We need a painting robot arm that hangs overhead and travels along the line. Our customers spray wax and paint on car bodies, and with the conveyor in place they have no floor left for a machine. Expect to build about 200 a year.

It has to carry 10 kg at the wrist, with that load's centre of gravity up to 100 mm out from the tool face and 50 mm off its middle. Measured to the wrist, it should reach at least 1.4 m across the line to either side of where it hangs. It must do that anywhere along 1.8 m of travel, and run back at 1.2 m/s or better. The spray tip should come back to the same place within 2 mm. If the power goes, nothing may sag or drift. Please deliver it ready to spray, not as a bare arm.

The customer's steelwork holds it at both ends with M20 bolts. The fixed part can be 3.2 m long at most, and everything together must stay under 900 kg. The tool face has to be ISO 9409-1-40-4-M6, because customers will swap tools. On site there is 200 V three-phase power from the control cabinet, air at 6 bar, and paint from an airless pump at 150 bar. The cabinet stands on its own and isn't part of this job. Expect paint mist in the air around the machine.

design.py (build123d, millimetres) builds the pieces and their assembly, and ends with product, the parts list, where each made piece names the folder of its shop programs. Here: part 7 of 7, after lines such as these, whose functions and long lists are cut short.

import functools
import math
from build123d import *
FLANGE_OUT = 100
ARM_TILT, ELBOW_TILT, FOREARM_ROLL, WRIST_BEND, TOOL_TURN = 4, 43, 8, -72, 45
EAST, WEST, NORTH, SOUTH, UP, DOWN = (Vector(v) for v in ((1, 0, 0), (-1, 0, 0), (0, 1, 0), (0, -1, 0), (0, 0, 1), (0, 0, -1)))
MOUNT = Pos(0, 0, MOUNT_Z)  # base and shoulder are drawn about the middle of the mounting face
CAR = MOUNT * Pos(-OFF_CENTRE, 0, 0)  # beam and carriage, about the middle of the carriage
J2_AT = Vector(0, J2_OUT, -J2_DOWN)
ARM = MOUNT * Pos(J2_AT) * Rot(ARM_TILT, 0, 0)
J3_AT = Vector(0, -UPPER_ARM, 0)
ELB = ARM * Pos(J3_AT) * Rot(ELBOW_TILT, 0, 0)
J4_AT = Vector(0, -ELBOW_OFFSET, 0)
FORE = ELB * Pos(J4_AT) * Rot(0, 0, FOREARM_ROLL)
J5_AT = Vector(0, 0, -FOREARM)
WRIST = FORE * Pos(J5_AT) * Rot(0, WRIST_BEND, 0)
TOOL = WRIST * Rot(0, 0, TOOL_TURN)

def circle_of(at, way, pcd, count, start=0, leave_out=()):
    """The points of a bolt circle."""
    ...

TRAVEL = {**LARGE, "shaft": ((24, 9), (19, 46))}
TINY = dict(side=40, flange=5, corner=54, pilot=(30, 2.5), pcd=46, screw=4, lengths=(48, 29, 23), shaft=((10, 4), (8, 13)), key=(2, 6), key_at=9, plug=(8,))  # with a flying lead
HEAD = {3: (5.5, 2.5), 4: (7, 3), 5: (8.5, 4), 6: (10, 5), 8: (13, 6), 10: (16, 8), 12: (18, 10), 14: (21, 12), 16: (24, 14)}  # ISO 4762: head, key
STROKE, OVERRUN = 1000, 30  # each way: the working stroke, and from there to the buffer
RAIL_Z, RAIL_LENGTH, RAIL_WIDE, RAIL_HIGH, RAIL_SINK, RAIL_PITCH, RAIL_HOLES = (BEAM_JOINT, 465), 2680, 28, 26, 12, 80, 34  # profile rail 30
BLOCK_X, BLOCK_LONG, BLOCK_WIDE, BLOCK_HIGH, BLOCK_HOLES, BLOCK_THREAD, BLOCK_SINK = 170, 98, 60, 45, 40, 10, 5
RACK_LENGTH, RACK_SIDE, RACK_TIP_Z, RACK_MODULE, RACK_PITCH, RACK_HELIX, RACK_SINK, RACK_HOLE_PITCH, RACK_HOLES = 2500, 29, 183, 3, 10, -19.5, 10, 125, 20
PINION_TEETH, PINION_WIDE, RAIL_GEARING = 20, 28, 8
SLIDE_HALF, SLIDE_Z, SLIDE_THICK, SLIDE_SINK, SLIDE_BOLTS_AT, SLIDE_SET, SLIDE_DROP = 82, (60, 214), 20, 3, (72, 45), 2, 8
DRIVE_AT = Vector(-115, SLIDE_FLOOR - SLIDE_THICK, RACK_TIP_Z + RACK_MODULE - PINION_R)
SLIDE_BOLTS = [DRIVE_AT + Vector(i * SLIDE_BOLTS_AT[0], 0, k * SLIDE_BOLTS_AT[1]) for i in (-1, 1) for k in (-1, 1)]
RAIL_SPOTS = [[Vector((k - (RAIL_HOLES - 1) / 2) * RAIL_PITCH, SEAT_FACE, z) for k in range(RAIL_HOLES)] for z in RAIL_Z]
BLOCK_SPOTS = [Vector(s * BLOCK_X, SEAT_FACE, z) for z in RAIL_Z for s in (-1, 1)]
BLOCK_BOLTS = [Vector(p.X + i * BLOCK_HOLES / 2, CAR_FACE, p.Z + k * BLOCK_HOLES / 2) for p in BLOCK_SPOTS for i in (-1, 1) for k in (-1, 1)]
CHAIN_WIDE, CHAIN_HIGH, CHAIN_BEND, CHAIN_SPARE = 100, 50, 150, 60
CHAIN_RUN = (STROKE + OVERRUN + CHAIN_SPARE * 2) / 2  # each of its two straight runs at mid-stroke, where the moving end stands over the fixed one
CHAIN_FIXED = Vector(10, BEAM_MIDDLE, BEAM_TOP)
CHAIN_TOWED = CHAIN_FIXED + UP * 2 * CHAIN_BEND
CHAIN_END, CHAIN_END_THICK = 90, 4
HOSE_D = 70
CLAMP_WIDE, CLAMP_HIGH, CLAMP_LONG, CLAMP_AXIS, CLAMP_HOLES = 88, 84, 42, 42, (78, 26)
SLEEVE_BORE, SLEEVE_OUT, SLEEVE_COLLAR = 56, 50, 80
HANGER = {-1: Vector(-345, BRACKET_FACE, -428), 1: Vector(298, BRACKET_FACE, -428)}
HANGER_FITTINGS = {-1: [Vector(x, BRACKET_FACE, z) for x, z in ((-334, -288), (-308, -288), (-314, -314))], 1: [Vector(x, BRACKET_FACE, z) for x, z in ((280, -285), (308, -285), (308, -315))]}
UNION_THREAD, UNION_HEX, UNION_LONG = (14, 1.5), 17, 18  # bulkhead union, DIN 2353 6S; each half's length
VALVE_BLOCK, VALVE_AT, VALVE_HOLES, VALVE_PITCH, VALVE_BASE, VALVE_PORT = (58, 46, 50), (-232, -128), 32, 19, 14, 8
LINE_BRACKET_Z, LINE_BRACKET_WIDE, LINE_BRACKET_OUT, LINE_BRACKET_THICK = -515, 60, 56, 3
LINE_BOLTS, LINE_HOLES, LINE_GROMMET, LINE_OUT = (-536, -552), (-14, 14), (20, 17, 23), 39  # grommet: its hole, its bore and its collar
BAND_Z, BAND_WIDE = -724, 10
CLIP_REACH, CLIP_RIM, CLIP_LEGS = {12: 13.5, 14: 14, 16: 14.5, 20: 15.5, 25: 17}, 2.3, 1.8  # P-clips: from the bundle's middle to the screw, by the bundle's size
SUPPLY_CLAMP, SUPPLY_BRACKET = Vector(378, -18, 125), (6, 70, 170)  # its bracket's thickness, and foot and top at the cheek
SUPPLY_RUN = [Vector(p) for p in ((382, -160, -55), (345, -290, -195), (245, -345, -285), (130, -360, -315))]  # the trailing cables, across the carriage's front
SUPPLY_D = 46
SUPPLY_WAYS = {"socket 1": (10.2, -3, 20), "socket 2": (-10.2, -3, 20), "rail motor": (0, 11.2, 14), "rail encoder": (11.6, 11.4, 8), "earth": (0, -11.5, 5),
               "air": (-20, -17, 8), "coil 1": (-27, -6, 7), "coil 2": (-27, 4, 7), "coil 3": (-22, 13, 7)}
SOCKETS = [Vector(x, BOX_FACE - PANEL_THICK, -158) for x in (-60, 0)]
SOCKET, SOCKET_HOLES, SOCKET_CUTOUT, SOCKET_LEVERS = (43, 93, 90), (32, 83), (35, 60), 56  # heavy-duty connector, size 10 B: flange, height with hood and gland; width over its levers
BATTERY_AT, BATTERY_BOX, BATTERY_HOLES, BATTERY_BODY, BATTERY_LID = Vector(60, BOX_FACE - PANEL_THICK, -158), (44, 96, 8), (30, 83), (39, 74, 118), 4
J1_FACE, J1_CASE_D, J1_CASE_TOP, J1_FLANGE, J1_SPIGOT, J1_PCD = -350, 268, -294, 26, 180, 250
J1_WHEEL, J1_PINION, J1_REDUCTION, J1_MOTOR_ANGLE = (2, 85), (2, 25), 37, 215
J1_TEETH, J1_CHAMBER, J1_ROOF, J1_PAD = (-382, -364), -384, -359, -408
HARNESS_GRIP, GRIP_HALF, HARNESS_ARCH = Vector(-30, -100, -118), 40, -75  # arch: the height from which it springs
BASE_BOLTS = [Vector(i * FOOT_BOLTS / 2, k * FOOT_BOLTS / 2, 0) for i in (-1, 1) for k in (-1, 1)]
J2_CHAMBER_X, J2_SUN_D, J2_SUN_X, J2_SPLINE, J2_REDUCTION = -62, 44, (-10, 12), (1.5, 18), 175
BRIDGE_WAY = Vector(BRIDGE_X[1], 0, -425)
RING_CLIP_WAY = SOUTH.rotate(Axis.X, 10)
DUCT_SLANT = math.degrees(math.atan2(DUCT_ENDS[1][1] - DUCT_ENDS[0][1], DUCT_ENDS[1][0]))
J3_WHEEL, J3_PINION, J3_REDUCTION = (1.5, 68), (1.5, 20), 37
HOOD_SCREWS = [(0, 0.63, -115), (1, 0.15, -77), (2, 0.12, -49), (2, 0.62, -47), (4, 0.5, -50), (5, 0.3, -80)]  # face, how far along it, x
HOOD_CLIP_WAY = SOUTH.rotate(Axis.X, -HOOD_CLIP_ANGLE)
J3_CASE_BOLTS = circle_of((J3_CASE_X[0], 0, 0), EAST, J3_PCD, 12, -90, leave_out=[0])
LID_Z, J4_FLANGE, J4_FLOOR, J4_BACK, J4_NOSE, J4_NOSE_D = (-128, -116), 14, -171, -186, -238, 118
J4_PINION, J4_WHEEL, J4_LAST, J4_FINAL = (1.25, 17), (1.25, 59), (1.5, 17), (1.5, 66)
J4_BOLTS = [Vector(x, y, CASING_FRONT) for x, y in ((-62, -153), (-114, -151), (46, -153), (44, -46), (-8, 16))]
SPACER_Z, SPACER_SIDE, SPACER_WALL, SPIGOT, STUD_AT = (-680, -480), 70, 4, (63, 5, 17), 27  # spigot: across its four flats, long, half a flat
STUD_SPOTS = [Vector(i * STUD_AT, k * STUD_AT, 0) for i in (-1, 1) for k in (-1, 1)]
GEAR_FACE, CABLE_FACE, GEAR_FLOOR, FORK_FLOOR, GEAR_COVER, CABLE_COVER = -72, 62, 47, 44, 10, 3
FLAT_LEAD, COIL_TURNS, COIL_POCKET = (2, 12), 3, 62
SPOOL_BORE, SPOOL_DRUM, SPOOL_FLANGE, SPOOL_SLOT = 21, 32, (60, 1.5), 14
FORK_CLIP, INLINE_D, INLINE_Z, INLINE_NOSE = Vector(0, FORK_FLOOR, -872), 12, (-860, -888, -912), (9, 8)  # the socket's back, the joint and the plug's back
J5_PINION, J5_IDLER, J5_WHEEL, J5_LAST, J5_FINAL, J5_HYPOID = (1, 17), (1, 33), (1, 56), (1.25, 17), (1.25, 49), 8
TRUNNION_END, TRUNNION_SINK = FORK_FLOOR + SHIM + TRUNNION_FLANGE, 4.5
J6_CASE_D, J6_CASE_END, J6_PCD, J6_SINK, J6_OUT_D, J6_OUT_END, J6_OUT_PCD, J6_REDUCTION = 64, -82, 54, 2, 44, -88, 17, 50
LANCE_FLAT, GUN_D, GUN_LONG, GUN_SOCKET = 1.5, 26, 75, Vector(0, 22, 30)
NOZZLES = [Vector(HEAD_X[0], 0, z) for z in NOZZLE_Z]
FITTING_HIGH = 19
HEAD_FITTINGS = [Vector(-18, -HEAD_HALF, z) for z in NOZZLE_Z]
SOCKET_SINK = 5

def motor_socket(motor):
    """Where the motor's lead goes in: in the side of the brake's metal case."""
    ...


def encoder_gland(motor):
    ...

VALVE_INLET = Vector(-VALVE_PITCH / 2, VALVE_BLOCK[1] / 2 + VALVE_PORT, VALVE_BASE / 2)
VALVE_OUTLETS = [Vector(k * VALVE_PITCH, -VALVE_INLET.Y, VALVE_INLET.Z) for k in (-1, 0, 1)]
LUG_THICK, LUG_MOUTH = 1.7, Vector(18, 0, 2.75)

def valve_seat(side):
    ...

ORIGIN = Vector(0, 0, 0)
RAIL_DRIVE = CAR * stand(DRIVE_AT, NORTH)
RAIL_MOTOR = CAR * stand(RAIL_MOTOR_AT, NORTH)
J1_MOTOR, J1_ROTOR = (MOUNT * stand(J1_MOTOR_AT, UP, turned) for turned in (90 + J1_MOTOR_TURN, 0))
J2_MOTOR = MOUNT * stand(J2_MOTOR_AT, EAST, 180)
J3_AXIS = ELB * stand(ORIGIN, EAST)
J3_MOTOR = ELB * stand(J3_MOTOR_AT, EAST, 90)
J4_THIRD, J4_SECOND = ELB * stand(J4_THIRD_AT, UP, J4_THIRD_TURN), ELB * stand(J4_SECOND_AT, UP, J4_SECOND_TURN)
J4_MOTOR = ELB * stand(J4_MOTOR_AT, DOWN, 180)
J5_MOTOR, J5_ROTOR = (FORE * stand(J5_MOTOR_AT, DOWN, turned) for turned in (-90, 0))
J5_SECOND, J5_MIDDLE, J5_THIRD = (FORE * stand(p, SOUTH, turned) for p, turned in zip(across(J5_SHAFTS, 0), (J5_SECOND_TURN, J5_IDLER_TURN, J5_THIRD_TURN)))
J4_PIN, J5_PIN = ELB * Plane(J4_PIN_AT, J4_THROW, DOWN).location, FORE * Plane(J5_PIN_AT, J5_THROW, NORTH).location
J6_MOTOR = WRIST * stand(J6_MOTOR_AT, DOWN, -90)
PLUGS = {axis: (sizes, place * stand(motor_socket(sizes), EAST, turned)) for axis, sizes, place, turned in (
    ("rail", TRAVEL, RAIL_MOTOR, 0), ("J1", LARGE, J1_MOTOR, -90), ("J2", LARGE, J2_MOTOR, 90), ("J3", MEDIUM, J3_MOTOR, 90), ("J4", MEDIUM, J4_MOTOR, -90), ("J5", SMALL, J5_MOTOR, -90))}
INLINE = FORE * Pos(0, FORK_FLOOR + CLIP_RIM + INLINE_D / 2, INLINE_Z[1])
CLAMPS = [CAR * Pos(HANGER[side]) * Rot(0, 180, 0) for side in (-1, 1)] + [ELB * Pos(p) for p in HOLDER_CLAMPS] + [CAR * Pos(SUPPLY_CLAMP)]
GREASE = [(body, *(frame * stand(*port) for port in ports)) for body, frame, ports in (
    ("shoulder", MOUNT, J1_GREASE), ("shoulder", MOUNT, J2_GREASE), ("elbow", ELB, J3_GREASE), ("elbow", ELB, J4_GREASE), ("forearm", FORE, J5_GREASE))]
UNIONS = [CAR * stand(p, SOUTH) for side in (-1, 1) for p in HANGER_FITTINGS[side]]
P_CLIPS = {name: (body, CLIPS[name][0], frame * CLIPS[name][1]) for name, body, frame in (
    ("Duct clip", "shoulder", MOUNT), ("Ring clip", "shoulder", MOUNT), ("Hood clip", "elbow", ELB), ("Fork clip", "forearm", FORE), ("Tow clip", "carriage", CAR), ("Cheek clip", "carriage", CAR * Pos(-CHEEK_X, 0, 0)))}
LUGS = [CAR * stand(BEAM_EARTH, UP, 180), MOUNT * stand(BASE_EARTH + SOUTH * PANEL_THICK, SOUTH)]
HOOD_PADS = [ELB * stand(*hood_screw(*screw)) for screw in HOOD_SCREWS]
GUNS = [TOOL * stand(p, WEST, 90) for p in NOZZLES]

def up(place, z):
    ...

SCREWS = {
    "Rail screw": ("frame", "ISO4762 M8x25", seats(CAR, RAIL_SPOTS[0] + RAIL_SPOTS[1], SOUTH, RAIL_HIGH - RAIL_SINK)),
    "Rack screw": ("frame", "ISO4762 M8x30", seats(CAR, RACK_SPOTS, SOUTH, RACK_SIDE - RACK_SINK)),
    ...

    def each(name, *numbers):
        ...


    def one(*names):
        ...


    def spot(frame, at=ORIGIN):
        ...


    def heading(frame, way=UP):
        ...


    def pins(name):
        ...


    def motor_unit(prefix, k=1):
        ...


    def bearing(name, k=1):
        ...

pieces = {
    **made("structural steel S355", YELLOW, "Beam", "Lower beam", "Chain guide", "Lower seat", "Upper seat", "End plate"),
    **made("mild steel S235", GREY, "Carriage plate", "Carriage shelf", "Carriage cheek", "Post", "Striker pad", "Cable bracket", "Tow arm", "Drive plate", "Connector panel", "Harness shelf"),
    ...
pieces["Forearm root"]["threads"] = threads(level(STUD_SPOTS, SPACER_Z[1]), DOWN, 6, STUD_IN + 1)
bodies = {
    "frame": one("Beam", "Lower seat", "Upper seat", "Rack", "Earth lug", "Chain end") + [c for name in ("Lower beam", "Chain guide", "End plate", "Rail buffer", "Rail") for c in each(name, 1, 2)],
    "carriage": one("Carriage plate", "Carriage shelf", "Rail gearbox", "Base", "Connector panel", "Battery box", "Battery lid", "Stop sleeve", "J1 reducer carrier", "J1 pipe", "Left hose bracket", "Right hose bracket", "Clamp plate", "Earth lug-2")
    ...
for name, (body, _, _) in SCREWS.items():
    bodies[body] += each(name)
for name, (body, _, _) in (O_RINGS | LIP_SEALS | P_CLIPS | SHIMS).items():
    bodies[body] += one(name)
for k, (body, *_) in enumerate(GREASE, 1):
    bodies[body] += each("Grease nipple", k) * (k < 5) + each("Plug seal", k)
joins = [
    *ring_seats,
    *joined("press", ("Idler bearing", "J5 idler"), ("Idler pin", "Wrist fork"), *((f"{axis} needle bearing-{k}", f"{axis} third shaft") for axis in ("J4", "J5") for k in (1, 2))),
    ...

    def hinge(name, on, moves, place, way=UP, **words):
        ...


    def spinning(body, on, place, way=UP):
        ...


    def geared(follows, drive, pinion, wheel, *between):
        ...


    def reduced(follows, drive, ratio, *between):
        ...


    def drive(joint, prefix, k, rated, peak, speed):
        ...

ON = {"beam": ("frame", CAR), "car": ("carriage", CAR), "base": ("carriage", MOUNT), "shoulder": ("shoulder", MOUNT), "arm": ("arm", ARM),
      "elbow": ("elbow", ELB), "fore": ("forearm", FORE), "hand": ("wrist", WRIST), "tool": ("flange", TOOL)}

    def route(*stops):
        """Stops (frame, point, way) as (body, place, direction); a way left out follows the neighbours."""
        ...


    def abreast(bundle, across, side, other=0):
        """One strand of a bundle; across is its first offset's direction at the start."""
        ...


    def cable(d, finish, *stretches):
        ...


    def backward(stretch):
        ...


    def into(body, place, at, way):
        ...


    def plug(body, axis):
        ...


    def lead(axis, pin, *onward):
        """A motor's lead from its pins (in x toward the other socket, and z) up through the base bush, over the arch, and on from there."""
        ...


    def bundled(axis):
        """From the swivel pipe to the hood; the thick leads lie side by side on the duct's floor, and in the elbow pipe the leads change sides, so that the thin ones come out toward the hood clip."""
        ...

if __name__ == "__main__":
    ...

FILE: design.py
    def clock_spring():
        """The J6 motor's lead from the wrist bush's bore, through its slot and round its drum."""
        first, last, y = 25 - WRIST_BEND, 360 * COIL_TURNS + 45, (TRUNNION_END + SPOOL_FLANGE[1] + CABLE_FACE) / 2
        inner, outer, count = SPOOL_DRUM / 2 + 0.6 * FLAT_LEAD[0], COIL_POCKET / 2 - FLAT_LEAD[0], 8 * COIL_TURNS
        stops = [("hand", (0, FORK_FLOOR, 0), NORTH), ("hand", (9, y, -4), EAST)]
        for k in range(count + 1):
            out = EAST.rotate(Axis.Y, -first - (last - first) * k / count)
            stops.append(("fore", J5_AT + NORTH * y + out * (inner + (outer - inner) * (k / count) ** 0.65), SOUTH.cross(out)))
        return [("wrist" if k < 5 else body, place, way) for k, (body, place, way) in enumerate(route(*stops))]

    def conduit(k, z, x=0, y=0):
        """A point in the end of a conduit."""
        frame = "car" if k < 2 else "elbow"
        return frame, (ON[frame][1].inverse() * CLAMPS[k] * Pos(x, y - CLAMP_AXIS, z)).position, DOWN

    def line_hole(k, x, y=0):
        return "fore", (x - SPACER_SIDE / 2 - LINE_OUT, y + LINE_HOLES[k], LINE_BRACKET_Z), DOWN

    def through_clip(frame, name, way):
        _, d, place = P_CLIPS[name]
        return [(frame, (ON[frame][1].inverse() * place * Pos(0, 0, d / 2 + CLIP_RIM)).position + way * reach, way) for reach in (-8, 8)]

    def at_valve(side, point, way):
        return "car", (valve_seat(side) * Pos(Vector(point))).position, way

    def tied_round(stop, d):
        body, place, way = stop
        ring = circle_of(place, way, d, 6)
        return [(body, p, way.cross(p - place).normalized()) for p in ring + ring[:1]]

    def at_lug(k, body):
        return into(body, LUGS[k], LUG_MOUTH, WEST)

    # The inner harness runs through swivel pipe, bridge, duct, shoulder axis, upper arm, elbow pipe, hood and forearm pipe
    BLACK, LIGHT, EARTH = "black rubber", "#9aa1a8 plastic", "#7fa32c plastic"
    slant, turn_r, trunk_x = NORTH.rotate(Axis.X, DUCT_SLANT), 32, 8
    duct_x, duct_r, hub_x, hub_r = 167, 37, 82, 40  # where the thick leads lie on the inside, the bundle turns wider, so that they keep three diameters' radius
    over = Vector(-HARNESS_GRIP.X, -HARNESS_GRIP.Y)
    swan_neck = route(*(("base", UP * z - over, UP) for z in (HARNESS_GRIP.Z - 14, HARNESS_ARCH)), ("base", UP * (HARNESS_ARCH + over.length / 2) - over / 2, over), ("base", UP * HARNESS_ARCH, DOWN))
    trunk = route(("shoulder", (trunk_x, 0, BRIDGE_WAY.Z + turn_r - 4), DOWN), ("shoulder", (trunk_x + turn_r, 0, BRIDGE_WAY.Z - 3.5), EAST))
    way_in, way_out = (Vector(duct_x, p.Y, p.Z) for p in (BRIDGE_WAY - slant * 3, J2_AT))
    duct = route(("shoulder", way_in + WEST * duct_r, EAST), ("shoulder", way_in + slant * duct_r, slant), *through_clip("shoulder", "Duct clip", slant), ("shoulder", way_out - slant * duct_r, slant),
                 ("shoulder", way_out + WEST * duct_r, WEST), ("arm", (hub_x + hub_r, 0, 0), WEST), ("arm", (hub_x, -hub_r, 0), SOUTH))
    limb = route(("arm", (80, -130, 0), SOUTH), ("arm", (92, -300, 0)), ("arm", (111, -660, 0), SOUTH), ("arm", J3_AT + Vector(112, turn_r, 0), SOUTH), ("arm", J3_AT + EAST * 80, WEST))
    fore = route(*through_clip("elbow", "Hood clip", HOOD_CLIP_WAY), ("elbow", (-74, -62, 53), WEST), ("elbow", (-116, -48, 56), WEST), ("elbow", (-147, -78, 50), (0, -1, -0.25)), ("elbow", (-116, -107, 39), (1, 0, -0.2)),
                 ("elbow", (-52, -103, 23), (1, 0, -0.3)), ("elbow", (-27, -101, -14), DOWN), ("elbow", (-25, -101, -62), DOWN), ("elbow", J4_AT + DOWN * 114, DOWN), ("fore", (0, 0, -236), DOWN))
    in_clip = Vector(heading(P_CLIPS["Hood clip"][2], EAST))
    mouth, collar = CLAMP_LONG / 2 + 2, -CLAMP_LONG / 2 - SLEEVE_OUT
    clamped, towed = SUPPLY_CLAMP + SOUTH * CLAMP_AXIS, CHAIN_TOWED + UP * (CHAIN_HIGH / 2 + 0.5)
    arch = route(("car", clamped + UP * mouth, UP), ("car", (370, -20, 380)), ("car", (325, 150, 690)), ("car", (215, 335, 822)), *(("car", towed + Vector(x, 10, 13), WEST) for x in (CHAIN_END + 10, 5)))
    supply = route(("car", clamped + DOWN * mouth, DOWN), *(("car", p) for p in SUPPLY_RUN))
    left = route(*(("car", towed + Vector(x, -36, 0), EAST) for x in (5, CHAIN_END + 10)), ("car", (175, 245, 805)), ("car", (125, 150, 745)), *through_clip("car", "Tow clip", DOWN), ("car", (20, 140, 545)),
                 ("car", (-195, 75, 440)), *through_clip("car", "Cheek clip", DOWN), ("car", (-275, -10, 190)), ("car", (-345, -190, 150)))
    wrist_loop = route(*(("fore", p) for p in ((-64, 0, -700), (-76, 0, -842), (-80, -16, -960), (-73, -35, -1027), (-43, -70, -1066))), ("tool", (-135, -70, -110)))
    loops = {-1: route(conduit(0, mouth), ("car", (-315, -560, -870)), ("car", (-320, -690, -1165)), ("car", (-325, -685, -1340)), ("car", (-315, -580, -1445), NORTH),
                       ("car", (-300, -475, -1330)), ("elbow", (-300, -385, -455)), ("elbow", (-222, -335, -175)), ("elbow", (-150, -310, -58)), conduit(2, mouth)),
             1: route(conduit(1, mouth), ("car", (380, -360, -775)), ("car", (485, -370, -985)), ("car", (550, -355, -1190)), ("car", (510, -360, -1365)), ("car", (385, -400, -1430)),
                      ("car", (255, -490, -1365)), ("elbow", (170, -490, -455)), ("elbow", (163, -415, -240)), ("elbow", (122, -380, -105)), ("elbow", (40, -315, -52)), conduit(3, mouth))}

    COIL = [(-22, -62, -505), (-30, -60, -590), (-52, -52, -640), (-66, -50, -580), (-48, -52, -520), (-44, -44, -590), (-46, -26, -680), (-40, -20, -708)]  # a spare line's loop beside the line bracket
    PAINT_LOOPS = [[(-356, -222, -60), (-352, -225, -165), (-400, -240, -212), (-450, -240, -247), (-418, -228, -282), (-370, -224, -285)],
                   [(-345, -205, -60), (-330, -195, -200), (-372, -190, -255), (-425, -198, -268), (-454, -210, -299), (-420, -218, -331), (-355, -218, -306)]]  # the paint hoses' slack beside the left bracket

    def supplied(name, finish, stops, *onward):
        """From the chain's moving end through the supply clamp and so many stops of the bundle, and on from there."""
        side, other, d = SUPPLY_WAYS[name]
        return cable(d, finish, backward(abreast(arch, EAST, side, -other)), abreast(supply[:stops], EAST, side, other), *onward)

    def chain(y):
        fixed, bend = CHAIN_FIXED + Vector(0, y, CHAIN_HIGH / 2 + 0.5), WEST * CHAIN_RUN
        return route(("beam", fixed, WEST), ("car", fixed + bend, WEST), ("car", fixed + bend + (WEST + UP) * CHAIN_BEND, UP), ("car", towed + NORTH * y + bend, EAST), ("car", towed + NORTH * y, EAST))

    def line(side, k, finish, *onward):
        """A 6 mm hose from its union through the conduit, and on from there."""
        union = HANGER_FITTINGS[side][k]
        start = route(("car", union + SOUTH * UNION_LONG, SOUTH), ("car", Vector(HANGER[side].X + side * (45 - 30 * k), -375, union.Z - 12)), conduit(side > 0, collar, 12 * (k - 1)))
        return cable(6, finish, start, abreast(loops[side][:-1], WEST, 12 * (k - 1)), *onward)

    # Supply, from the cabinet, which fuses each rail: 200 V three-phase from the servo amplifier, one channel a motor, at a peak of 40 A (rail, J1, J2), 15 A (J3, J4), 5 A (J5) and 3 A (J6);
    # 24 V 4 A for the brakes and 24 V 2 A for the valves and guns; 5 V 0.3 A for each encoder, backed by 6 V from the four cells through their box's fuse.
    # The stop unit's two contactors cut the 200 V and the brakes' 24 V. One trailing cable to each socket serves three motors (J2, J3, J5 and J1, J4, J6); two more serve the rail's motor and encoder.
    # From the sockets, one screened hybrid lead (phases, earth, brake, encoder pairs), rated for 360 degrees of twist a metre, runs to each motor
    # Beam and base each have a 6 mm2 earth lead to a screw of their own, on bare metal.
    # Wax or paint at 150 bar comes from an airless pump through the energy chain, one 400 bar hose to each gun: DN4 to its union, and 3.7 m of DN3 from there.
    # At 0.1 Pa s the hoses lose 30 bar, which leaves 120 at the tip and gives 0.7 l/min. The left manifold sends air at 6 bar to open each gun's needle.
    # The right manifold has air for other tools. The four spare lines are plugged
    encoder = into("carriage", RAIL_MOTOR, encoder_gland(TRAVEL), EAST)
    cables = [
        lead("J1", (9, -22), route(("shoulder", (-9, -7.5, -400), DOWN), ("shoulder", (-6, -7.5, -452), DOWN), *through_clip("shoulder", "Ring clip", EAST.cross(RING_CLIP_WAY)), ("shoulder", (-62, 14, -628), WEST)), plug("shoulder", "J1")),
        lead("J2", (9, -22), route(("shoulder", (-9, 7.5, -400), DOWN), ("shoulder", (-6, 7.5, -452), DOWN), ("shoulder", (-38, 17, -494), WEST + NORTH * 0.35 + DOWN * 0.25), ("shoulder", (-110, 46, -503))), plug("shoulder", "J2")),
        lead("J3", (0, -13), bundled("J3"), plug("elbow", "J3")),
        lead("J4", (0, -13), bundled("J4"), route(("elbow", (-108, -12, 24), (-1, -0.4, 0.2)), ("elbow", (-144, -58, 31), (-0.15, -1, 0))), plug("elbow", "J4")),
        lead("J5", (9, -5), bundled("J5"), abreast(fore, in_clip, 4), route(("fore", (0, 6, -258), DOWN), ("fore", (0, 22, -283), NORTH + DOWN * 0.7)), plug("forearm", "J5")),
        lead("J6", (9, -5), bundled("J6"), abreast(fore, in_clip, -4),
             route(("fore", (-12, 0, -272)), ("fore", (-34.5, 0, -316), DOWN), ("fore", (-34.5, 0, -392), DOWN), ("fore", (-20, 0, -455), DOWN), ("fore", (-14, 14, -600)), ("fore", (0, 20, -745), DOWN), ("fore", (0, 27, -788)),
                   ("fore", (0, 34, -818))), into("forearm", INLINE, UP * (INLINE_Z[0] - INLINE_Z[1]), UP)),  # tied along the shaft guard
        cable(FLAT_LEAD[0], BLACK, backward(into("wrist", J6_MOTOR, motor_socket(TINY), EAST)), clock_spring(), into("forearm", INLINE, UP * (INLINE_Z[2] - INLINE_Z[1]), DOWN)),
        *(cable(4, BLACK, route(("base", BATTERY_AT + Vector(-8, BATTERY_BODY[2], z), NORTH), ("base", BATTERY_AT + Vector(-28, BATTERY_BODY[2] + 16, z), WEST), ("base", at + Vector(x, 80, z), SOUTH), ("base", at + Vector(x, 14, z), SOUTH)))
          for at, x, z in zip(SOCKETS, (-10, 10), (-1, 9))),  # cells to the arm's encoders
        cable(4, BLACK, route(("base", BATTERY_AT + Vector(0, BATTERY_BODY[2], 25), NORTH), ("base", (45, -15, -80)), ("base", (-5, -55, 30)), ("car", (10, -118, 125))), abreast(encoder, UP, -5)),  # and to the rail's
        *(cable(CHAIN_HIGH, BLACK, chain(s * CHAIN_WIDE / 4)) for s in (-1, 1)),  # the energy chain, a bought length of links
        *(supplied(f"socket {k}", BLACK, 5, route(("base", (at.X + 5, -345, -255)), ("base", at + SOUTH * SOCKET[2], NORTH))) for k, at in enumerate(SOCKETS, 1)),
        supplied("rail motor", BLACK, 5, route(("car", (20, -385, -300)), ("car", (-55, -330, -170)), ("car", (-42, -225, 25)), ("car", (-32, -140, 58))), plug("carriage", "rail")),
        supplied("rail encoder", BLACK, 5, route(("car", (35, -385, -290)), ("car", (-35, -325, -165)), ("car", (-15, -225, 60)), ("car", (5, -155, 145))), encoder),
        cable(5, EARTH, at_lug(0, "frame"), route(("beam", CHAIN_FIXED + Vector(CHAIN_END + 10, 12, 14), WEST), ("beam", CHAIN_FIXED + Vector(0, 12, 16), WEST))),
        supplied("earth", EARTH, 5, route(("base", (85, -290, -285)), ("base", (100, -205, -245))), backward(at_lug(1, "carriage"))),
        *(cable(3, "white plastic", tied_round(stop, SUPPLY_D + 3)) for stop in supply[2:]),  # cable ties
        *(cable(2, "white plastic", tied_round(wrist_loop[k], 17)) for k in (1, 3, 4)),
        *(supplied(f"coil {k + 2}", LIGHT, 1, route(("car", (340, -150 + 12 * k, 20)), ("car", (290, -222 + 19 * k, -40)), at_valve(1, (VALVE_PITCH * k, 10, 32), DOWN))) for k in (-1, 0, 1)),
        supplied("air", LIGHT, 1, route(("car", (330, -120, 40)), ("car", (262, -228, -15)), at_valve(1, VALVE_INLET, DOWN))),
        *(cable(5, BLACK, abreast(left, UP, side, other), route(("car", (-330 + 12 * k, -232 + 12 * k, -20)), at_valve(-1, (-VALVE_PITCH * k, 10, 32), DOWN))) for k, side, other in ((-1, -5.7, -3.2), (0, 0, -7.5), (1, 5.7, -3.2))),  # left coils
        cable(6, BLACK, abreast(left, UP, 0, -2), route(("car", (-280, -222, 0)), at_valve(-1, VALVE_INLET, DOWN))),  # air to the left manifold
        *(cable(8, BLACK, abreast(left, UP, side, 3.9), route(*(("car", p) for p in loop), ("car", union + NORTH * UNION_LONG, SOUTH))) for side, loop, union in zip((-4, 4), PAINT_LOOPS, HANGER_FITTINGS[-1])),  # paint to the unions
        *(cable(6, BLACK, route(at_valve(side, outlet, DOWN), ("car", (union.X, -228, union.Z + 45), DOWN), ("car", union + NORTH * UNION_LONG, SOUTH)))
          for side, outlet, union in zip((-1, 1, 1, 1), VALVE_OUTLETS[:1] + VALVE_OUTLETS, HANGER_FITTINGS[-1][2:] + HANGER_FITTINGS[1])),  # valves to the spare lines' unions
        *(cable(HOSE_D, BLACK, loop) for loop in loops.values()),
        *(line(-1, k, BLACK, route(conduit(2, collar, 6 + 7 * k), ("elbow", (-72 + 7 * k, -205, -305)), ("fore", (-62, -31 + 7 * k, -430)), line_hole(0, 6.4 * k - 3.2)), abreast(wrist_loop, EAST, 6.4 * k - 3.2, 2),
               route(("tool", fitting + Vector(-40, -62, 22), EAST + NORTH * 0.3 + DOWN * 0.8), ("tool", fitting + SOUTH * FITTING_HIGH, NORTH))) for k, fitting in enumerate(HEAD_FITTINGS)),  # to the guns
        cable(22, BLACK, route(conduit(2, collar, 9.5), ("elbow", (-68.5, -205, -305)), ("fore", (-62, -27.5, -430)), ("fore", (-71, -17, -490)))),  # their sleeve
        line(-1, 2, LIGHT, route(conduit(2, collar, 0, -10), ("elbow", (-60, -228, -305)), ("fore", (-30, -90, -430)), *(("fore", p) for p in COIL), ("fore", (-33, -16, BAND_Z), DOWN))),
        line(1, 0, LIGHT, route(conduit(3, collar, -12), ("elbow", (10, -210, -295)), ("fore", (40, -80, -375)), ("fore", (55, -50, -515)), ("fore", (43, -8, -690), DOWN), ("fore", (36, -5, BAND_Z), DOWN))),
        *(line(1, k, BLACK, route(conduit(3, collar, 4 * k, 14 - 7 * k), ("elbow", (20, -190 - 7 * k, -243 - 7 * k), EAST), ("elbow", (55, -172 - 7 * k, -215), UP))) for k in (1, 2)),
        *(cable(4, BLACK, route(at_valve(-1, VALVE_OUTLETS[k + 1], DOWN), ("car", (-285, -270 - 5 * k, -215)), ("car", (-335 + 5 * k, -322, -242)), ("car", (-352 + 5 * k, -345, -290), DOWN), conduit(0, collar, 8 * k - 4, 14)), abreast(loops[-1][:-1], WEST, 8 * k - 4, 14),
                route(conduit(2, mouth, x), conduit(2, collar, x), ("elbow", bulge), ("fore", sag), ("fore", (-84, 11 + y, -485)), line_hole(1, 0, y)), abreast(wrist_loop, EAST, 4.4 * k - 2.2, -3.2),
                route(("tool", gun + Vector(-58, -56, 22), NORTH + EAST * 0.8 + DOWN)), into("flange", GUNS[k], GUN_SOCKET, NORTH))
          for k, (gun, x, y, bulge, sag) in enumerate(zip(NOZZLES, (-18, -10), (2.2, -2.2), ((-160, -220, -300), (-135, -220, -300)), ((-165, -65, -425), (-110, -40, -400))))),  # each gun's pilot air
    ]

    def start(*copies):
        return {"put": one(*copies)}

    def put(copies, frame, way, travel, **words):
        return {"put": one(*[copies] if isinstance(copies, str) else copies), "from": heading(frame, way), "travel": travel, **words}

    def led(copies, frame, *moves):
        return {"put": one(copies), "path": [heading(frame, Vector(move)) for move in moves]}

    def offered(name, frame, spots, lift, middle=ORIGIN):
        """Copies that come in sideways, toward the middle, and then go straight on."""
        return [led(f"{name}-{k}", frame, lift, Vector(p.X - middle.X, p.Y - middle.Y).normalized() * 150) for k, p in enumerate(spots, 1)]

    def screw(name, *numbers, **words):
        _, size, places = SCREWS[name]
        return put(each(name, *numbers), places[numbers[0] - 1 if numbers else 0], UP, int(size.split("x")[1]) + 60, **words)

    def group(name, *steps):
        return {"group": name, "steps": list(steps)}

    def geared_motor(name, prefix, k, place, pinion, washer, nut):
        return group(name, start(*motor_unit(prefix, k)), put(pinion, place, UP, 60), put(washer, place, UP, 40), put(nut, place, UP, 40))

    def keyed_shaft(name, place, shaft, key, wheel, bearings):
        return group(name, start(shaft), put(key, place, EAST, 20), put(wheel, place, UP, 50), *(put(copies, place, way, 20) for copies, way in zip(bearings, (DOWN, UP))))

    def nipple(k):
        return put(f"Grease nipple-{k}", GREASE[k - 1][1], UP, 250)

    def vent(k):
        plug = [c for name in ("Shoulder", "Elbow", "Wrist") for c in each(name + " grease plug")][k - 1]
        return [put(copy, GREASE[k - 1][2], UP, 250) for copy in (f"Plug seal-{k}", plug)]

    def plugged(copy, axis, *then):
        return led(copy, PLUGS[axis][1], UP * (SOCKET_SINK + 2), *then) if then else put(copy, PLUGS[axis][1], UP, 80)

    def clipped(name, travel):
        return [put(name, P_CLIPS[name][2], UP, travel), put(name + " screw", P_CLIPS[name][2], UP, travel)]

    def earthed(k, name):
        return [put(f"Earth lug-{k}", LUGS[k - 1], UP, 40), screw(name + " earth screw")]

    def conduit_clamp(k, screw_name):
        first = 4 * ((k - 1) % 2) + 1
        parts = [f"Clamp foot-{k}", f"Conduit end-{k}" if k < 5 else "Clamp insert", f"Clamp cap-{k}", *["Clamp plate"] * (k == 1)]
        return [*(put(part, CLAMPS[k - 1], SOUTH, 120) for part in parts), screw(screw_name, *range(first, first + 4))]

    covered = [k for k, p in enumerate(RAIL_SPOTS[0] + RAIL_SPOTS[1], 1) if abs(abs(p.X) - BLOCK_X) < BLOCK_LONG / 2 + HEAD[8][0]]
    # The harness is threaded before the covers go on, and its contacts are then clipped into their plugs, so that each lead can be changed singly
    # The chambers are greased last, and the welded beam is stress-relieved, machined and painted before anything is screwed to it
    # The arm is mastered in a fixture between foot and tool flange, the rail with a gauge pin
    # The centre gears' bearings cover the gears' screws: they are warmed to 80 C, and drop onto their journals once those are tight
    order = [
        group("shelf", start("Carriage shelf"), put(pins("Shelf"), CAR, NORTH, 30), put(pins("Base"), CAR, DOWN, 30)),
        group("carriage", start("Carriage plate"), put("@shelf", CAR, SOUTH, 50), put(each("Carriage cheek", 1, 2), CAR, SOUTH, 380), screw("Plate screw"), screw("Shelf screw"), put(each("Post", 1, 2), CAR, SOUTH, 50), screw("Post screw"),
              put("Striker pad", CAR, WEST, 30), screw("Striker screw", 1, 2), put("Striker pad-2", CAR, EAST, 30), screw("Striker screw", 3, 4), put("Cable bracket", CAR, EAST, 80), put(each("Cable bracket screw"), CAR, EAST, 230),
              put("Rack oiler", CAR, SOUTH, 450), put("Rack brush", CAR, NORTH, 50)),
        group("rail drive", start("Drive plate"), put(["Rail gearbox", "Rail gearbox input", "Rail gearbox output"], CAR, SOUTH, 100),
              screw("Gearbox screw"), put("Rail pinion", CAR, NORTH, 50), put("End disc", CAR, NORTH, 20), screw("End disc screw"),
              put(motor_unit("Rail"), CAR, SOUTH, 100), screw("Rail motor screw")),
        group("jack", start("Jack screw"), put("Jack nut", CAR, UP, 80)),
        *(group(f"{axis} pin", start(f"{axis} eccentric"), put(f"{axis} pin ring", place, UP, 20)) for axis, place in (("J4", J4_PIN), ("J5", J5_PIN))),
        group("J1 reducer", start("J1 reducer case", "J1 reducer carrier", "J1 reducer sun"), put("J1 centre gear", CAR, DOWN, 30), screw("J1 gear screw"), put(bearing("J1 gear bearing"), CAR, DOWN, 30), put("J1 pipe", CAR, UP, 140)),
        group("base", start("Base"), put("J1 base ring", CAR, DOWN, 20), put("Stop sleeve", CAR, DOWN, 50), screw("Base stop screw")),
        group("panel", start("Connector panel"), put("Harness shelf", CAR, NORTH, 20), put("Base bush", CAR, UP, 50)),
        group("J1 pinion", start("J1 pinion"), put(bearing("J1 pinion bearing"), CAR, DOWN, 30), put("Circlip", CAR, DOWN, 20)),
        geared_motor("J1 motor", "Large", 1, J1_MOTOR, "@J1 pinion", "J1 pinion washer", "J1 pinion nut"),
        group("J2 motor", start(*motor_unit("Large", 2)), put("Draw nut", CAR, EAST, 30), put("J2 input shaft", CAR, EAST, 60), screw("Draw screw")),
        group("upper arm", start("Upper arm"), put(["J2 arm ring", "J3 pipe ring"], CAR, WEST, 20), put("Mark block", ARM, DOWN, 100), screw("Mark screw")),
        group("J3 reducer", start("J3 reducer case", "J3 reducer carrier", "J3 reducer sun"), put("J3 centre gear", CAR, WEST, 30), screw("J3 gear screw"), put(bearing("J3 gear bearing"), CAR, WEST, 30), put("J3 pipe", CAR, EAST, 120)),
        geared_motor("J3 motor", "Medium", 1, J3_MOTOR, "J3 pinion", "Pinion washer", "Pinion nut"),
        geared_motor("J4 motor", "Medium", 2, J4_MOTOR, "J4 pinion", "Pinion washer-2", "Pinion nut-2"),
        keyed_shaft("J4 second", J4_SECOND, "J4 second shaft", "J4 key", "J4 wheel", [bearing("J4 shaft bearing", k) for k in (1, 2)]),
        keyed_shaft("J4 third", J4_THIRD, "J4 third shaft", "J4 key-2", "J4 wheel-2", each("J4 needle bearing", 1, 2)),
        keyed_shaft("J5 third", J5_THIRD, "J5 third shaft", "J5 key", "J5 wheel", each("J5 needle bearing", 1, 2)),
        group("idler", start("J5 idler"), put("Idler bearing", FORE, SOUTH, 20)),
        group("J5 second", start("J5 second shaft"), put("Crown shim", FORE, NORTH, 40), put("Crown key", J5_SECOND, EAST, 20), put("Hypoid crown", FORE, NORTH, 40), put(bearing("J5 shaft bearing"), FORE, NORTH, 20)),
        group("hypoid pinion", start("Hypoid cartridge"), put("Hypoid seal", FORE, UP, 40), put(bearing("Hypoid bearing"), FORE, DOWN, 20), put("Hypoid pinion", FORE, DOWN, 70),
              put("Hypoid spacer", FORE, UP, 50), put(bearing("Hypoid bearing", 2), FORE, UP, 40), put("Tab washer", FORE, UP, 40), put("Hypoid nut", FORE, UP, 40),
              led("Hypoid key", FORE, EAST * 4, UP * 30), put("J5 drive tube", FORE, UP, 40), put("Tube hub", FORE, UP, 30), screw("Coupling screw", 2), put("Shaft guard", FORE, UP, 420)),
        group("gear cover", start("Gear cover"), put(bearing("J5 shaft bearing", 2), FORE, NORTH, 20), put("Funnel nipple", FORE, SOUTH, 20), *vent(5)),
        group("J6 drive", start("J6 reducer case", "J6 flexspline", "J6 wave generator"), put(motor_unit("J6"), WRIST, UP, 30), screw("J6 motor screw"), screw("Wave generator screw"), put("Wrist gasket", WRIST, UP, 120)),
        group("J6 socket", start("Fork clip"), put("J6 lead socket", FORE, DOWN, 40)),
        group("tool flange", start("Tool flange"), put("Flange dowel", WRIST, UP, 20)),
        group("tool adapter", start("Tool adapter"), put("Tool dowel", WRIST, UP, 20)),
        group("J5 hub", start("J5 final gear"), put(bearing("J5 main bearing"), FORE, NORTH, 30)),
        group("trunnion", start("Cable trunnion"), put("J5 shim", FORE, SOUTH, 30), put(bearing("J5 main bearing", 2), FORE, SOUTH, 30)),
        group("wrist", start("Wrist fork"), put("Pinion shim", FORE, UP, 190), put("@hypoid pinion", FORE, UP, 190), screw("Cartridge screw"),
              put("@J5 pin", FORE, SOUTH, 50), put("J5 hub seal", FORE, SOUTH, 50),
              put("J6 housing", FORE, DOWN, 110), put("@J5 hub", FORE, SOUTH, 60), screw("Hub screw"), put("@trunnion", FORE, NORTH, 40), screw("Trunnion screw"), put("Wrist bush", FORE, NORTH, 40),
              put("@J5 second", FORE, SOUTH, 100), put("@J5 third", FORE, SOUTH, 50), put("Idler pin", FORE, SOUTH, 50), put("@idler", FORE, SOUTH, 50), put(pins("Cover"), FORE, SOUTH, 20), put("@gear cover", FORE, SOUTH, 20), screw("Gear cover screw"),
              screw("J5 lock screw"), screw("Access plug"),
              put(pins("Wrist"), WRIST, DOWN, 20), put("@J6 drive", WRIST, DOWN, 140), screw("J6 case screw"), put("@tool flange", WRIST, DOWN, 20), screw("Flange screw"),
              put("@J6 socket", FORE, NORTH, 30), screw("Fork clip screw"), led("J6 motor plug", FORE, DOWN * (INLINE_NOSE[1] + 2), NORTH * 30), put("Cable cover", FORE, NORTH, 20), screw("Cable cover screw")),
        group("J5 motor", start("J5 motor support"), put(motor_unit("J5"), FORE, UP, 50), screw("J5 motor screw"), put("Motor hub", FORE, DOWN, 40), screw("Coupling screw", 1), put("Coupling spider", FORE, DOWN, 30)),
        group("gearbox lid", start("Gearbox lid"), put(pins("Lid"), ELB, UP, 20)),

        group("forearm", start("J4 housing"), nipple(4), *vent(4), put(bearing("J4 main bearing"), ELB, UP, 70), put("J4 shaft seal", ELB, DOWN, 40), put(bearing("J4 main bearing", 2), ELB, DOWN, 30),
              put("@J4 pin", ELB, UP, 60), put("J4 output shaft", ELB, UP, 130), put("J4 shim", ELB, DOWN, 20), put("Forearm root", ELB, DOWN, 30), screw("Root screw"), put("J4 pipe", ELB, UP, 80),
              put("@J4 third", ELB, UP, 60), led("@J4 second", ELB, UP * 8, WEST, UP * 60), put(pins("Housing"), ELB, UP, 30), put("@gearbox lid", ELB, UP, 30), screw("Gear case screw"), screw("J4 lock screw"), put("J4 pipe seal", ELB, UP, 20),
              screw("Tie rod"), put("Extension tube", FORE, DOWN, 330), put("@wrist", FORE, DOWN, 330), *offered("Tie rod nut", FORE, STUD_SPOTS, DOWN * 11),
              led("@J5 motor", FORE, UP * 27, NORTH * 120), screw("Support screw"), plugged("J5 motor plug", "J5"), put("Motor hatch", FORE, NORTH, 30), screw("Hatch screw")),
        group("elbow", start("Elbow casing"), screw("Blanking screw"), nipple(3), put("J3 pipe seal", CAR, EAST, 100), put("J3 case ring", CAR, EAST, 60), put("@J3 reducer", CAR, EAST, 110),
              put(each("Screw seal", *range(1, len(J3_CASE_BOLTS) + 1)), CAR, EAST, 30), screw("J3 case screw"), *vent(3), *clipped("Hood clip", 160),
              put("J3 motor ring", CAR, WEST, 130), put("@J3 motor", CAR, WEST, 170), screw("J3 motor screw"), put("@forearm", ELB, DOWN, 160), *offered("Housing screw", ELB, J4_BOLTS, DOWN * 120, J4_AT), screw("Lid screw"),
              led("J4 motor ring", ELB, UP * 34, WEST * 150), led("@J4 motor", ELB, UP * 34, WEST * 150), put(each("J4 motor screw"), ELB, UP, 220),
              plugged("Medium motor plug-1", "J3", NORTH * 20, WEST * 100), plugged("Medium motor plug-2", "J4"),
              *(put(f"Hood pad-{k}", place, UP, 20) for k, place in enumerate(HOOD_PADS, 1)), put("Elbow cover", CAR, WEST, 140), *(screw("Hood screw", k) for k in range(1, len(HOOD_SCREWS) + 1))),
        group("robot", start("Shoulder"), nipple(1), nipple(2), *vent(2), put("J1 pipe seal", CAR, UP, 70), put("J1 case ring", CAR, UP, 20), put("@J1 reducer", CAR, UP, 70), screw("J1 case screw"),
              *vent(1), put("Stop sleeve-2", CAR, UP, 110), screw("Shoulder stop screw"), put("@base", CAR, UP, 80), screw("J1 carrier screw"), put("Pipe bush", CAR, UP, 320),
              put("Shoulder bush", CAR, DOWN, 260), *clipped("Ring clip", 220), put("J1 motor ring", CAR, DOWN, 260), put("@J1 motor", CAR, DOWN, 300), screw("J1 motor screw"), put("Arm buffer", CAR, DOWN, 260), put(each("Buffer screw", 1, 2), CAR, DOWN, 270),
              put("Back buffer", CAR, NORTH, 190), put(each("Buffer screw", 3, 4), CAR, NORTH, 200),
              put("J2 case ring", CAR, EAST, 200), put(["J2 reducer case", "J2 reducer carrier", "J2 reducer sun"], CAR, EAST, 230), screw("J2 case screw"),
              put("@upper arm", CAR, EAST, 170), put("Shoulder plate", CAR, EAST, 130), screw("J2 carrier screw"), put("J2 motor ring", CAR, WEST, 100), put("@J2 motor", CAR, WEST, 200), screw("J2 motor screw"),
              plugged("Large motor plug-1", "J1", NORTH * 200), plugged("Large motor plug-2", "J2", WEST * 150),
              put("Cable guard", CAR, EAST, 70), screw("Guard screw"), put("Cable duct", CAR, EAST, 50), screw("Duct screw"), put("Bridge liner", CAR, EAST, 160), *clipped("Duct clip", 40), put("Duct lid", CAR, EAST, 20), screw("Duct lid screw"),
              put("@elbow", CAR, WEST, 600), put("Elbow plate", CAR, EAST, 110), screw("J3 carrier screw"), put("Elbow cap", CAR, EAST, 70), screw("Cap screw"),
              put("@panel", CAR, SOUTH, 150), screw("Panel screw"), put(each("Socket", 1, 2), CAR, SOUTH, 100), screw("Socket screw"), *earthed(2, "Base"),
              put("Battery box", CAR, SOUTH, 150), screw("Battery screw"), *(put(copy, CAR, SOUTH, 150) for copy in each("Cell", 1, 2, 3, 4)), put("Battery lid", CAR, SOUTH, 100), screw("Battery lid screw")),
        group("tool", start("Lance"), put("Nozzle head", WRIST, DOWN, 40), screw("Set screw", 2), put(each("Nozzle ring", 1, 2), TOOL, WEST, 20), put(each("Nozzle", 1, 2), TOOL, WEST, 30), put(each("Fitting", 1, 2), TOOL, SOUTH, 30)),
        start("Beam"), put("Lower beam", CAR, DOWN, 30), put("Lower beam-2", CAR, NORTH, 30), put(each("Chain guide", 1, 2), CAR, UP, 30), put(["Lower seat", "Upper seat"], CAR, SOUTH, 30), put("End plate", CAR, WEST, 30), put("End plate-2", CAR, EAST, 30),
        put(["Rail-1", "Rail block-1", "Rail block-2"], CAR, SOUTH, 120), put(["Rail-2", "Rail block-3", "Rail block-4"], CAR, SOUTH, 120),
        screw("Rail screw", *(k for k in range(1, 2 * RAIL_HOLES + 1) if k not in covered)), screw("Rail screw", *covered, aside={c: [BLOCK_X, 0, 0] for c in each("Rail block", 1, 2, 3, 4)}),
        put("Rack", CAR, SOUTH, 120), screw("Rack screw"), put("Rail buffer", CAR, EAST, 30), put("Rail buffer-2", CAR, WEST, 30), *earthed(1, "Beam"),
        put("Chain end", CAR, UP, 60), screw("Fixed end screw"),
        put("@carriage", CAR, SOUTH, 150), put(each("Block washer", *range(1, len(BLOCK_BOLTS) + 1)), CAR, SOUTH, 30), screw("Block screw"),
        led("@rail drive", CAR, DOWN * SLIDE_DROP, SOUTH * 100, EAST * 20, SOUTH * 420), put("@jack", CAR, DOWN, 260),
        *(led(f"{name}-{k}", CAR, SOUTH * 40, EAST * math.copysign(3, p.X - DRIVE_AT.X), SOUTH * 240, UP * 100, SOUTH * 200) for name in ("Slide washer", "Slide screw") for k, p in enumerate(SLIDE_BOLTS, 1)), plugged("Rail motor plug", "rail"),
        put("Tow arm", CAR, SOUTH, 280), screw("Tow screw"), put("Chain end-2", CAR, UP, 60), screw("Towed end screw"), *clipped("Tow clip", 40), *clipped("Cheek clip", 80), *conduit_clamp(5, "Supply clamp screw"),
        put("@robot", CAR, DOWN, 250), *(led(f"{name}-{k}", CAR, DOWN * lift, NORTH * p.Y) for name, lift in (("Base washer", 20), ("Base screw", 80)) for k, p in enumerate(BASE_BOLTS, 1)),
        put("Left hose bracket", CAR, WEST, 100), put("Right hose bracket", CAR, EAST, 100), screw("Bracket screw", 1, 2, 3, 4), screw("Bracket screw", 5, 6, 7, 8),
        put("Valve block", CAR, WEST, 100), put("Valve block-2", CAR, EAST, 100), screw("Valve screw", 1, 2), screw("Valve screw", 3, 4),
        *(put(each(name, *range(1, len(UNIONS) + 1)), CAR, way, 40) for name, way in (("Union", SOUTH), ("Union nut", NORTH))),
        *conduit_clamp(1, "Hanger clamp screw"), *conduit_clamp(2, "Hanger clamp screw"),
        put("Holder plate", ELB, SOUTH, 60), screw("Holder screw"), *conduit_clamp(3, "Holder clamp screw"), *conduit_clamp(4, "Holder clamp screw"),
        put("Line bracket", FORE, WEST, 40), screw("Line bracket screw"), put(each("Grommet", 1, 2), FORE, UP, 20), {"put": one("Band clamp"), "in_place": "opened"},
        put("@tool adapter", WRIST, DOWN, 30), screw("Tool screw"), put("@tool", WRIST, DOWN, 40), screw("Set screw", 1),
    ]

    product = {
        "name": "Ceiling-mounted six-axis long-arm robot on a travelling carriage",
        "yearly": 200,
        "pieces": pieces,
        "bodies": bodies,
        "joins": joins,
        "joints": [
            {"name": "rail", "type": "slide", "on": "frame", "moves": "carriage", "at": spot(CAR, BLOCK_SPOTS[0]), "axis": [1, 0, 0], "range": [-STROKE - OVERRUN, STROKE + OVERRUN]},
            hinge("J1", "carriage", "shoulder", up(MOUNT, J1_FACE), range=[-170, 170]),  # the two stop sleeves meet 0.6 degrees further on
            # J2 is free from buffer to buffer with J1 at -90; the controller's zones keep the arm off the beam
            hinge("J2", "shoulder", "arm", ARM, EAST, range=[-ARM_TILT, 250 - ARM_TILT]),
            # The long forearm meets the shoulder before J3's ends, at about +41 and -293
            hinge("J3", "arm", "elbow", ELB, EAST, range=[-317.5 - ELBOW_TILT, 137.5 - ELBOW_TILT]),
            hinge("J4", "elbow", "forearm", up(FORE, J4_NOSE), range=[-290 - FOREARM_ROLL, 110 - FOREARM_ROLL]),  # 200 each way from where J5 lies parallel to J3
            hinge("J5", "forearm", "wrist", WRIST, NORTH, range=[-140 - WRIST_BEND, 140 - WRIST_BEND]),
            hinge("J6", "wrist", "flange", up(WRIST, J6_OUT_END), range=[-450, 450]),  # the bare flange's; the tool's tubes allow about half a turn each way
            spinning("rail pinion", "carriage", RAIL_DRIVE), spinning("rail rotor", "carriage", RAIL_MOTOR),
            spinning("J1 input", "shoulder", up(MOUNT, J1_CHAMBER)), spinning("J1 rotor", "shoulder", J1_MOTOR), spinning("J2 rotor", "shoulder", J2_MOTOR),
            spinning("J3 input", "elbow", J3_AXIS), spinning("J3 rotor", "elbow", J3_MOTOR),
            spinning("J4 third", "elbow", up(J4_THIRD, J4_FLOOR)), spinning("J4 second", "elbow", up(J4_SECOND, J4_FLOOR)), spinning("J4 rotor", "elbow", J4_MOTOR, DOWN),
            *(spinning(body, "forearm", up(place, GEAR_FLOOR), DOWN) for body, place in (("J5 third", J5_THIRD), ("J5 idler", J5_MIDDLE), ("J5 second", J5_SECOND))),
            spinning("J5 rotor", "forearm", J5_MOTOR), spinning("J6 rotor", "wrist", J6_MOTOR, DOWN),
        ],
        "stops": [{"joint": "rail", "at": s * (STROKE + OVERRUN), "between": one(f"Striker pad-{k}", f"Rail buffer-{k}")} for k, s in ((1, -1), (2, 1))],
        "couples": [
            reduced("rail pinion", "rail", -360 / (PINION_TEETH * RACK_PITCH), "Rail pinion", "Rack"),
            reduced("rail rotor", "rail pinion", RAIL_GEARING, "Rail gearbox input", "Rail gearbox output"),
            reduced("J1 input", "J1", -J1_REDUCTION, "J1 reducer sun", "J1 reducer carrier"),
            geared("J1 rotor", "J1 input", J1_PINION, J1_WHEEL, "J1 pinion", "J1 centre gear"),
            reduced("J2 rotor", "J2", J2_REDUCTION, "J2 reducer sun", "J2 reducer carrier"),
            reduced("J3 input", "J3", -J3_REDUCTION, "J3 reducer sun", "J3 reducer carrier"),
            geared("J3 rotor", "J3 input", J3_PINION, J3_WHEEL, "J3 pinion", "J3 centre gear"),
            geared("J4 third", "J4", J4_LAST, J4_FINAL, "J4 third shaft", "J4 output shaft"),
            geared("J4 second", "J4 third", J4_PINION, J4_WHEEL, "J4 second shaft", "J4 wheel-2"),
            geared("J4 rotor", "J4 second", J4_PINION, J4_WHEEL, "J4 pinion", "J4 wheel-1"),
            geared("J5 third", "J5", J5_LAST, J5_FINAL, "J5 third shaft", "J5 final gear"),
            geared("J5 idler", "J5 third", J5_IDLER, J5_WHEEL, "J5 idler", "J5 wheel"),
            geared("J5 second", "J5 idler", J5_PINION, J5_IDLER, "J5 second shaft", "J5 idler"),
            reduced("J5 rotor", "J5 second", J5_HYPOID, "Hypoid pinion", "Hypoid crown"),  # a bought, lapped pair, set by two shims
            reduced("J6 rotor", "J6", -J6_REDUCTION, "J6 wave generator", "J6 flexspline"),
        ],
        "drives": [
            drive("rail", "Rail", 1, 1800, 5000, 1500), drive("J1", "Large", 1, 850, 2400, 165), drive("J2", "Large", 2, 1080, 2700, 165), drive("J3", "Medium", 1, 265, 660, 175),
            drive("J4", "Medium", 2, 80, 150, 350), drive("J5", "J5", 1, 38, 65, 340), drive("J6", "J6", 1, 11, 23, 520),  # the amplifier limits these to what their gearing bears
        ],
        "tools": [{"on": "Tool flange-1", "at": spot(WRIST, DOWN * FLANGE_OUT), "payload_kg": 10}],
        "cables": cables,
        "order": order,
        "show": [
            {"move": {"rail": -500, "J1": 20, "J2": 10, "J3": 8, "J4": 35, "J5": 10, "J6": 45}, "seconds": 1.4},
            {"move": {"rail": 500, "J1": -15, "J6": -45}, "seconds": 2, "steady": True},
            {"move": {"rail": 250, "J2": 26, "J3": 0, "J4": -25, "J5": 55, "J6": 90}, "seconds": 1.3},
            {"move": {"rail": 0, "J1": 0, "J2": 0, "J3": 0, "J4": 0, "J5": 0, "J6": 0}, "seconds": 1.5},
        ],
        "stands": False,
        "mounted": each("End plate", 1, 2),
        "spec": {
            "grams": 750000,  # nearly 400 kg of beam with rails, rack and end plates, and 350 kg that travels
            "mates": [["Tool flange-1", "PCD 40"]],
            "volts": 200,
            "loads": [{"on": "Tool flange-1", "newtons": 100, "way": [0, 0, -1], "at": spot(WRIST, DOWN * FLANGE_OUT)}],
            # Only the head's passages up to the tips are listed; hoses and unions lie upstream of them
            "flows": [{"of": "paint", "bar": 150, "in": spot(TOOL, fitting + SOUTH * 16), "out": spot(TOOL, nozzle + WEST * (GUN_LONG - 2)), "bore": 1.2} for fitting, nozzle in zip(HEAD_FITTINGS, NOZZLES)],
        },
    }
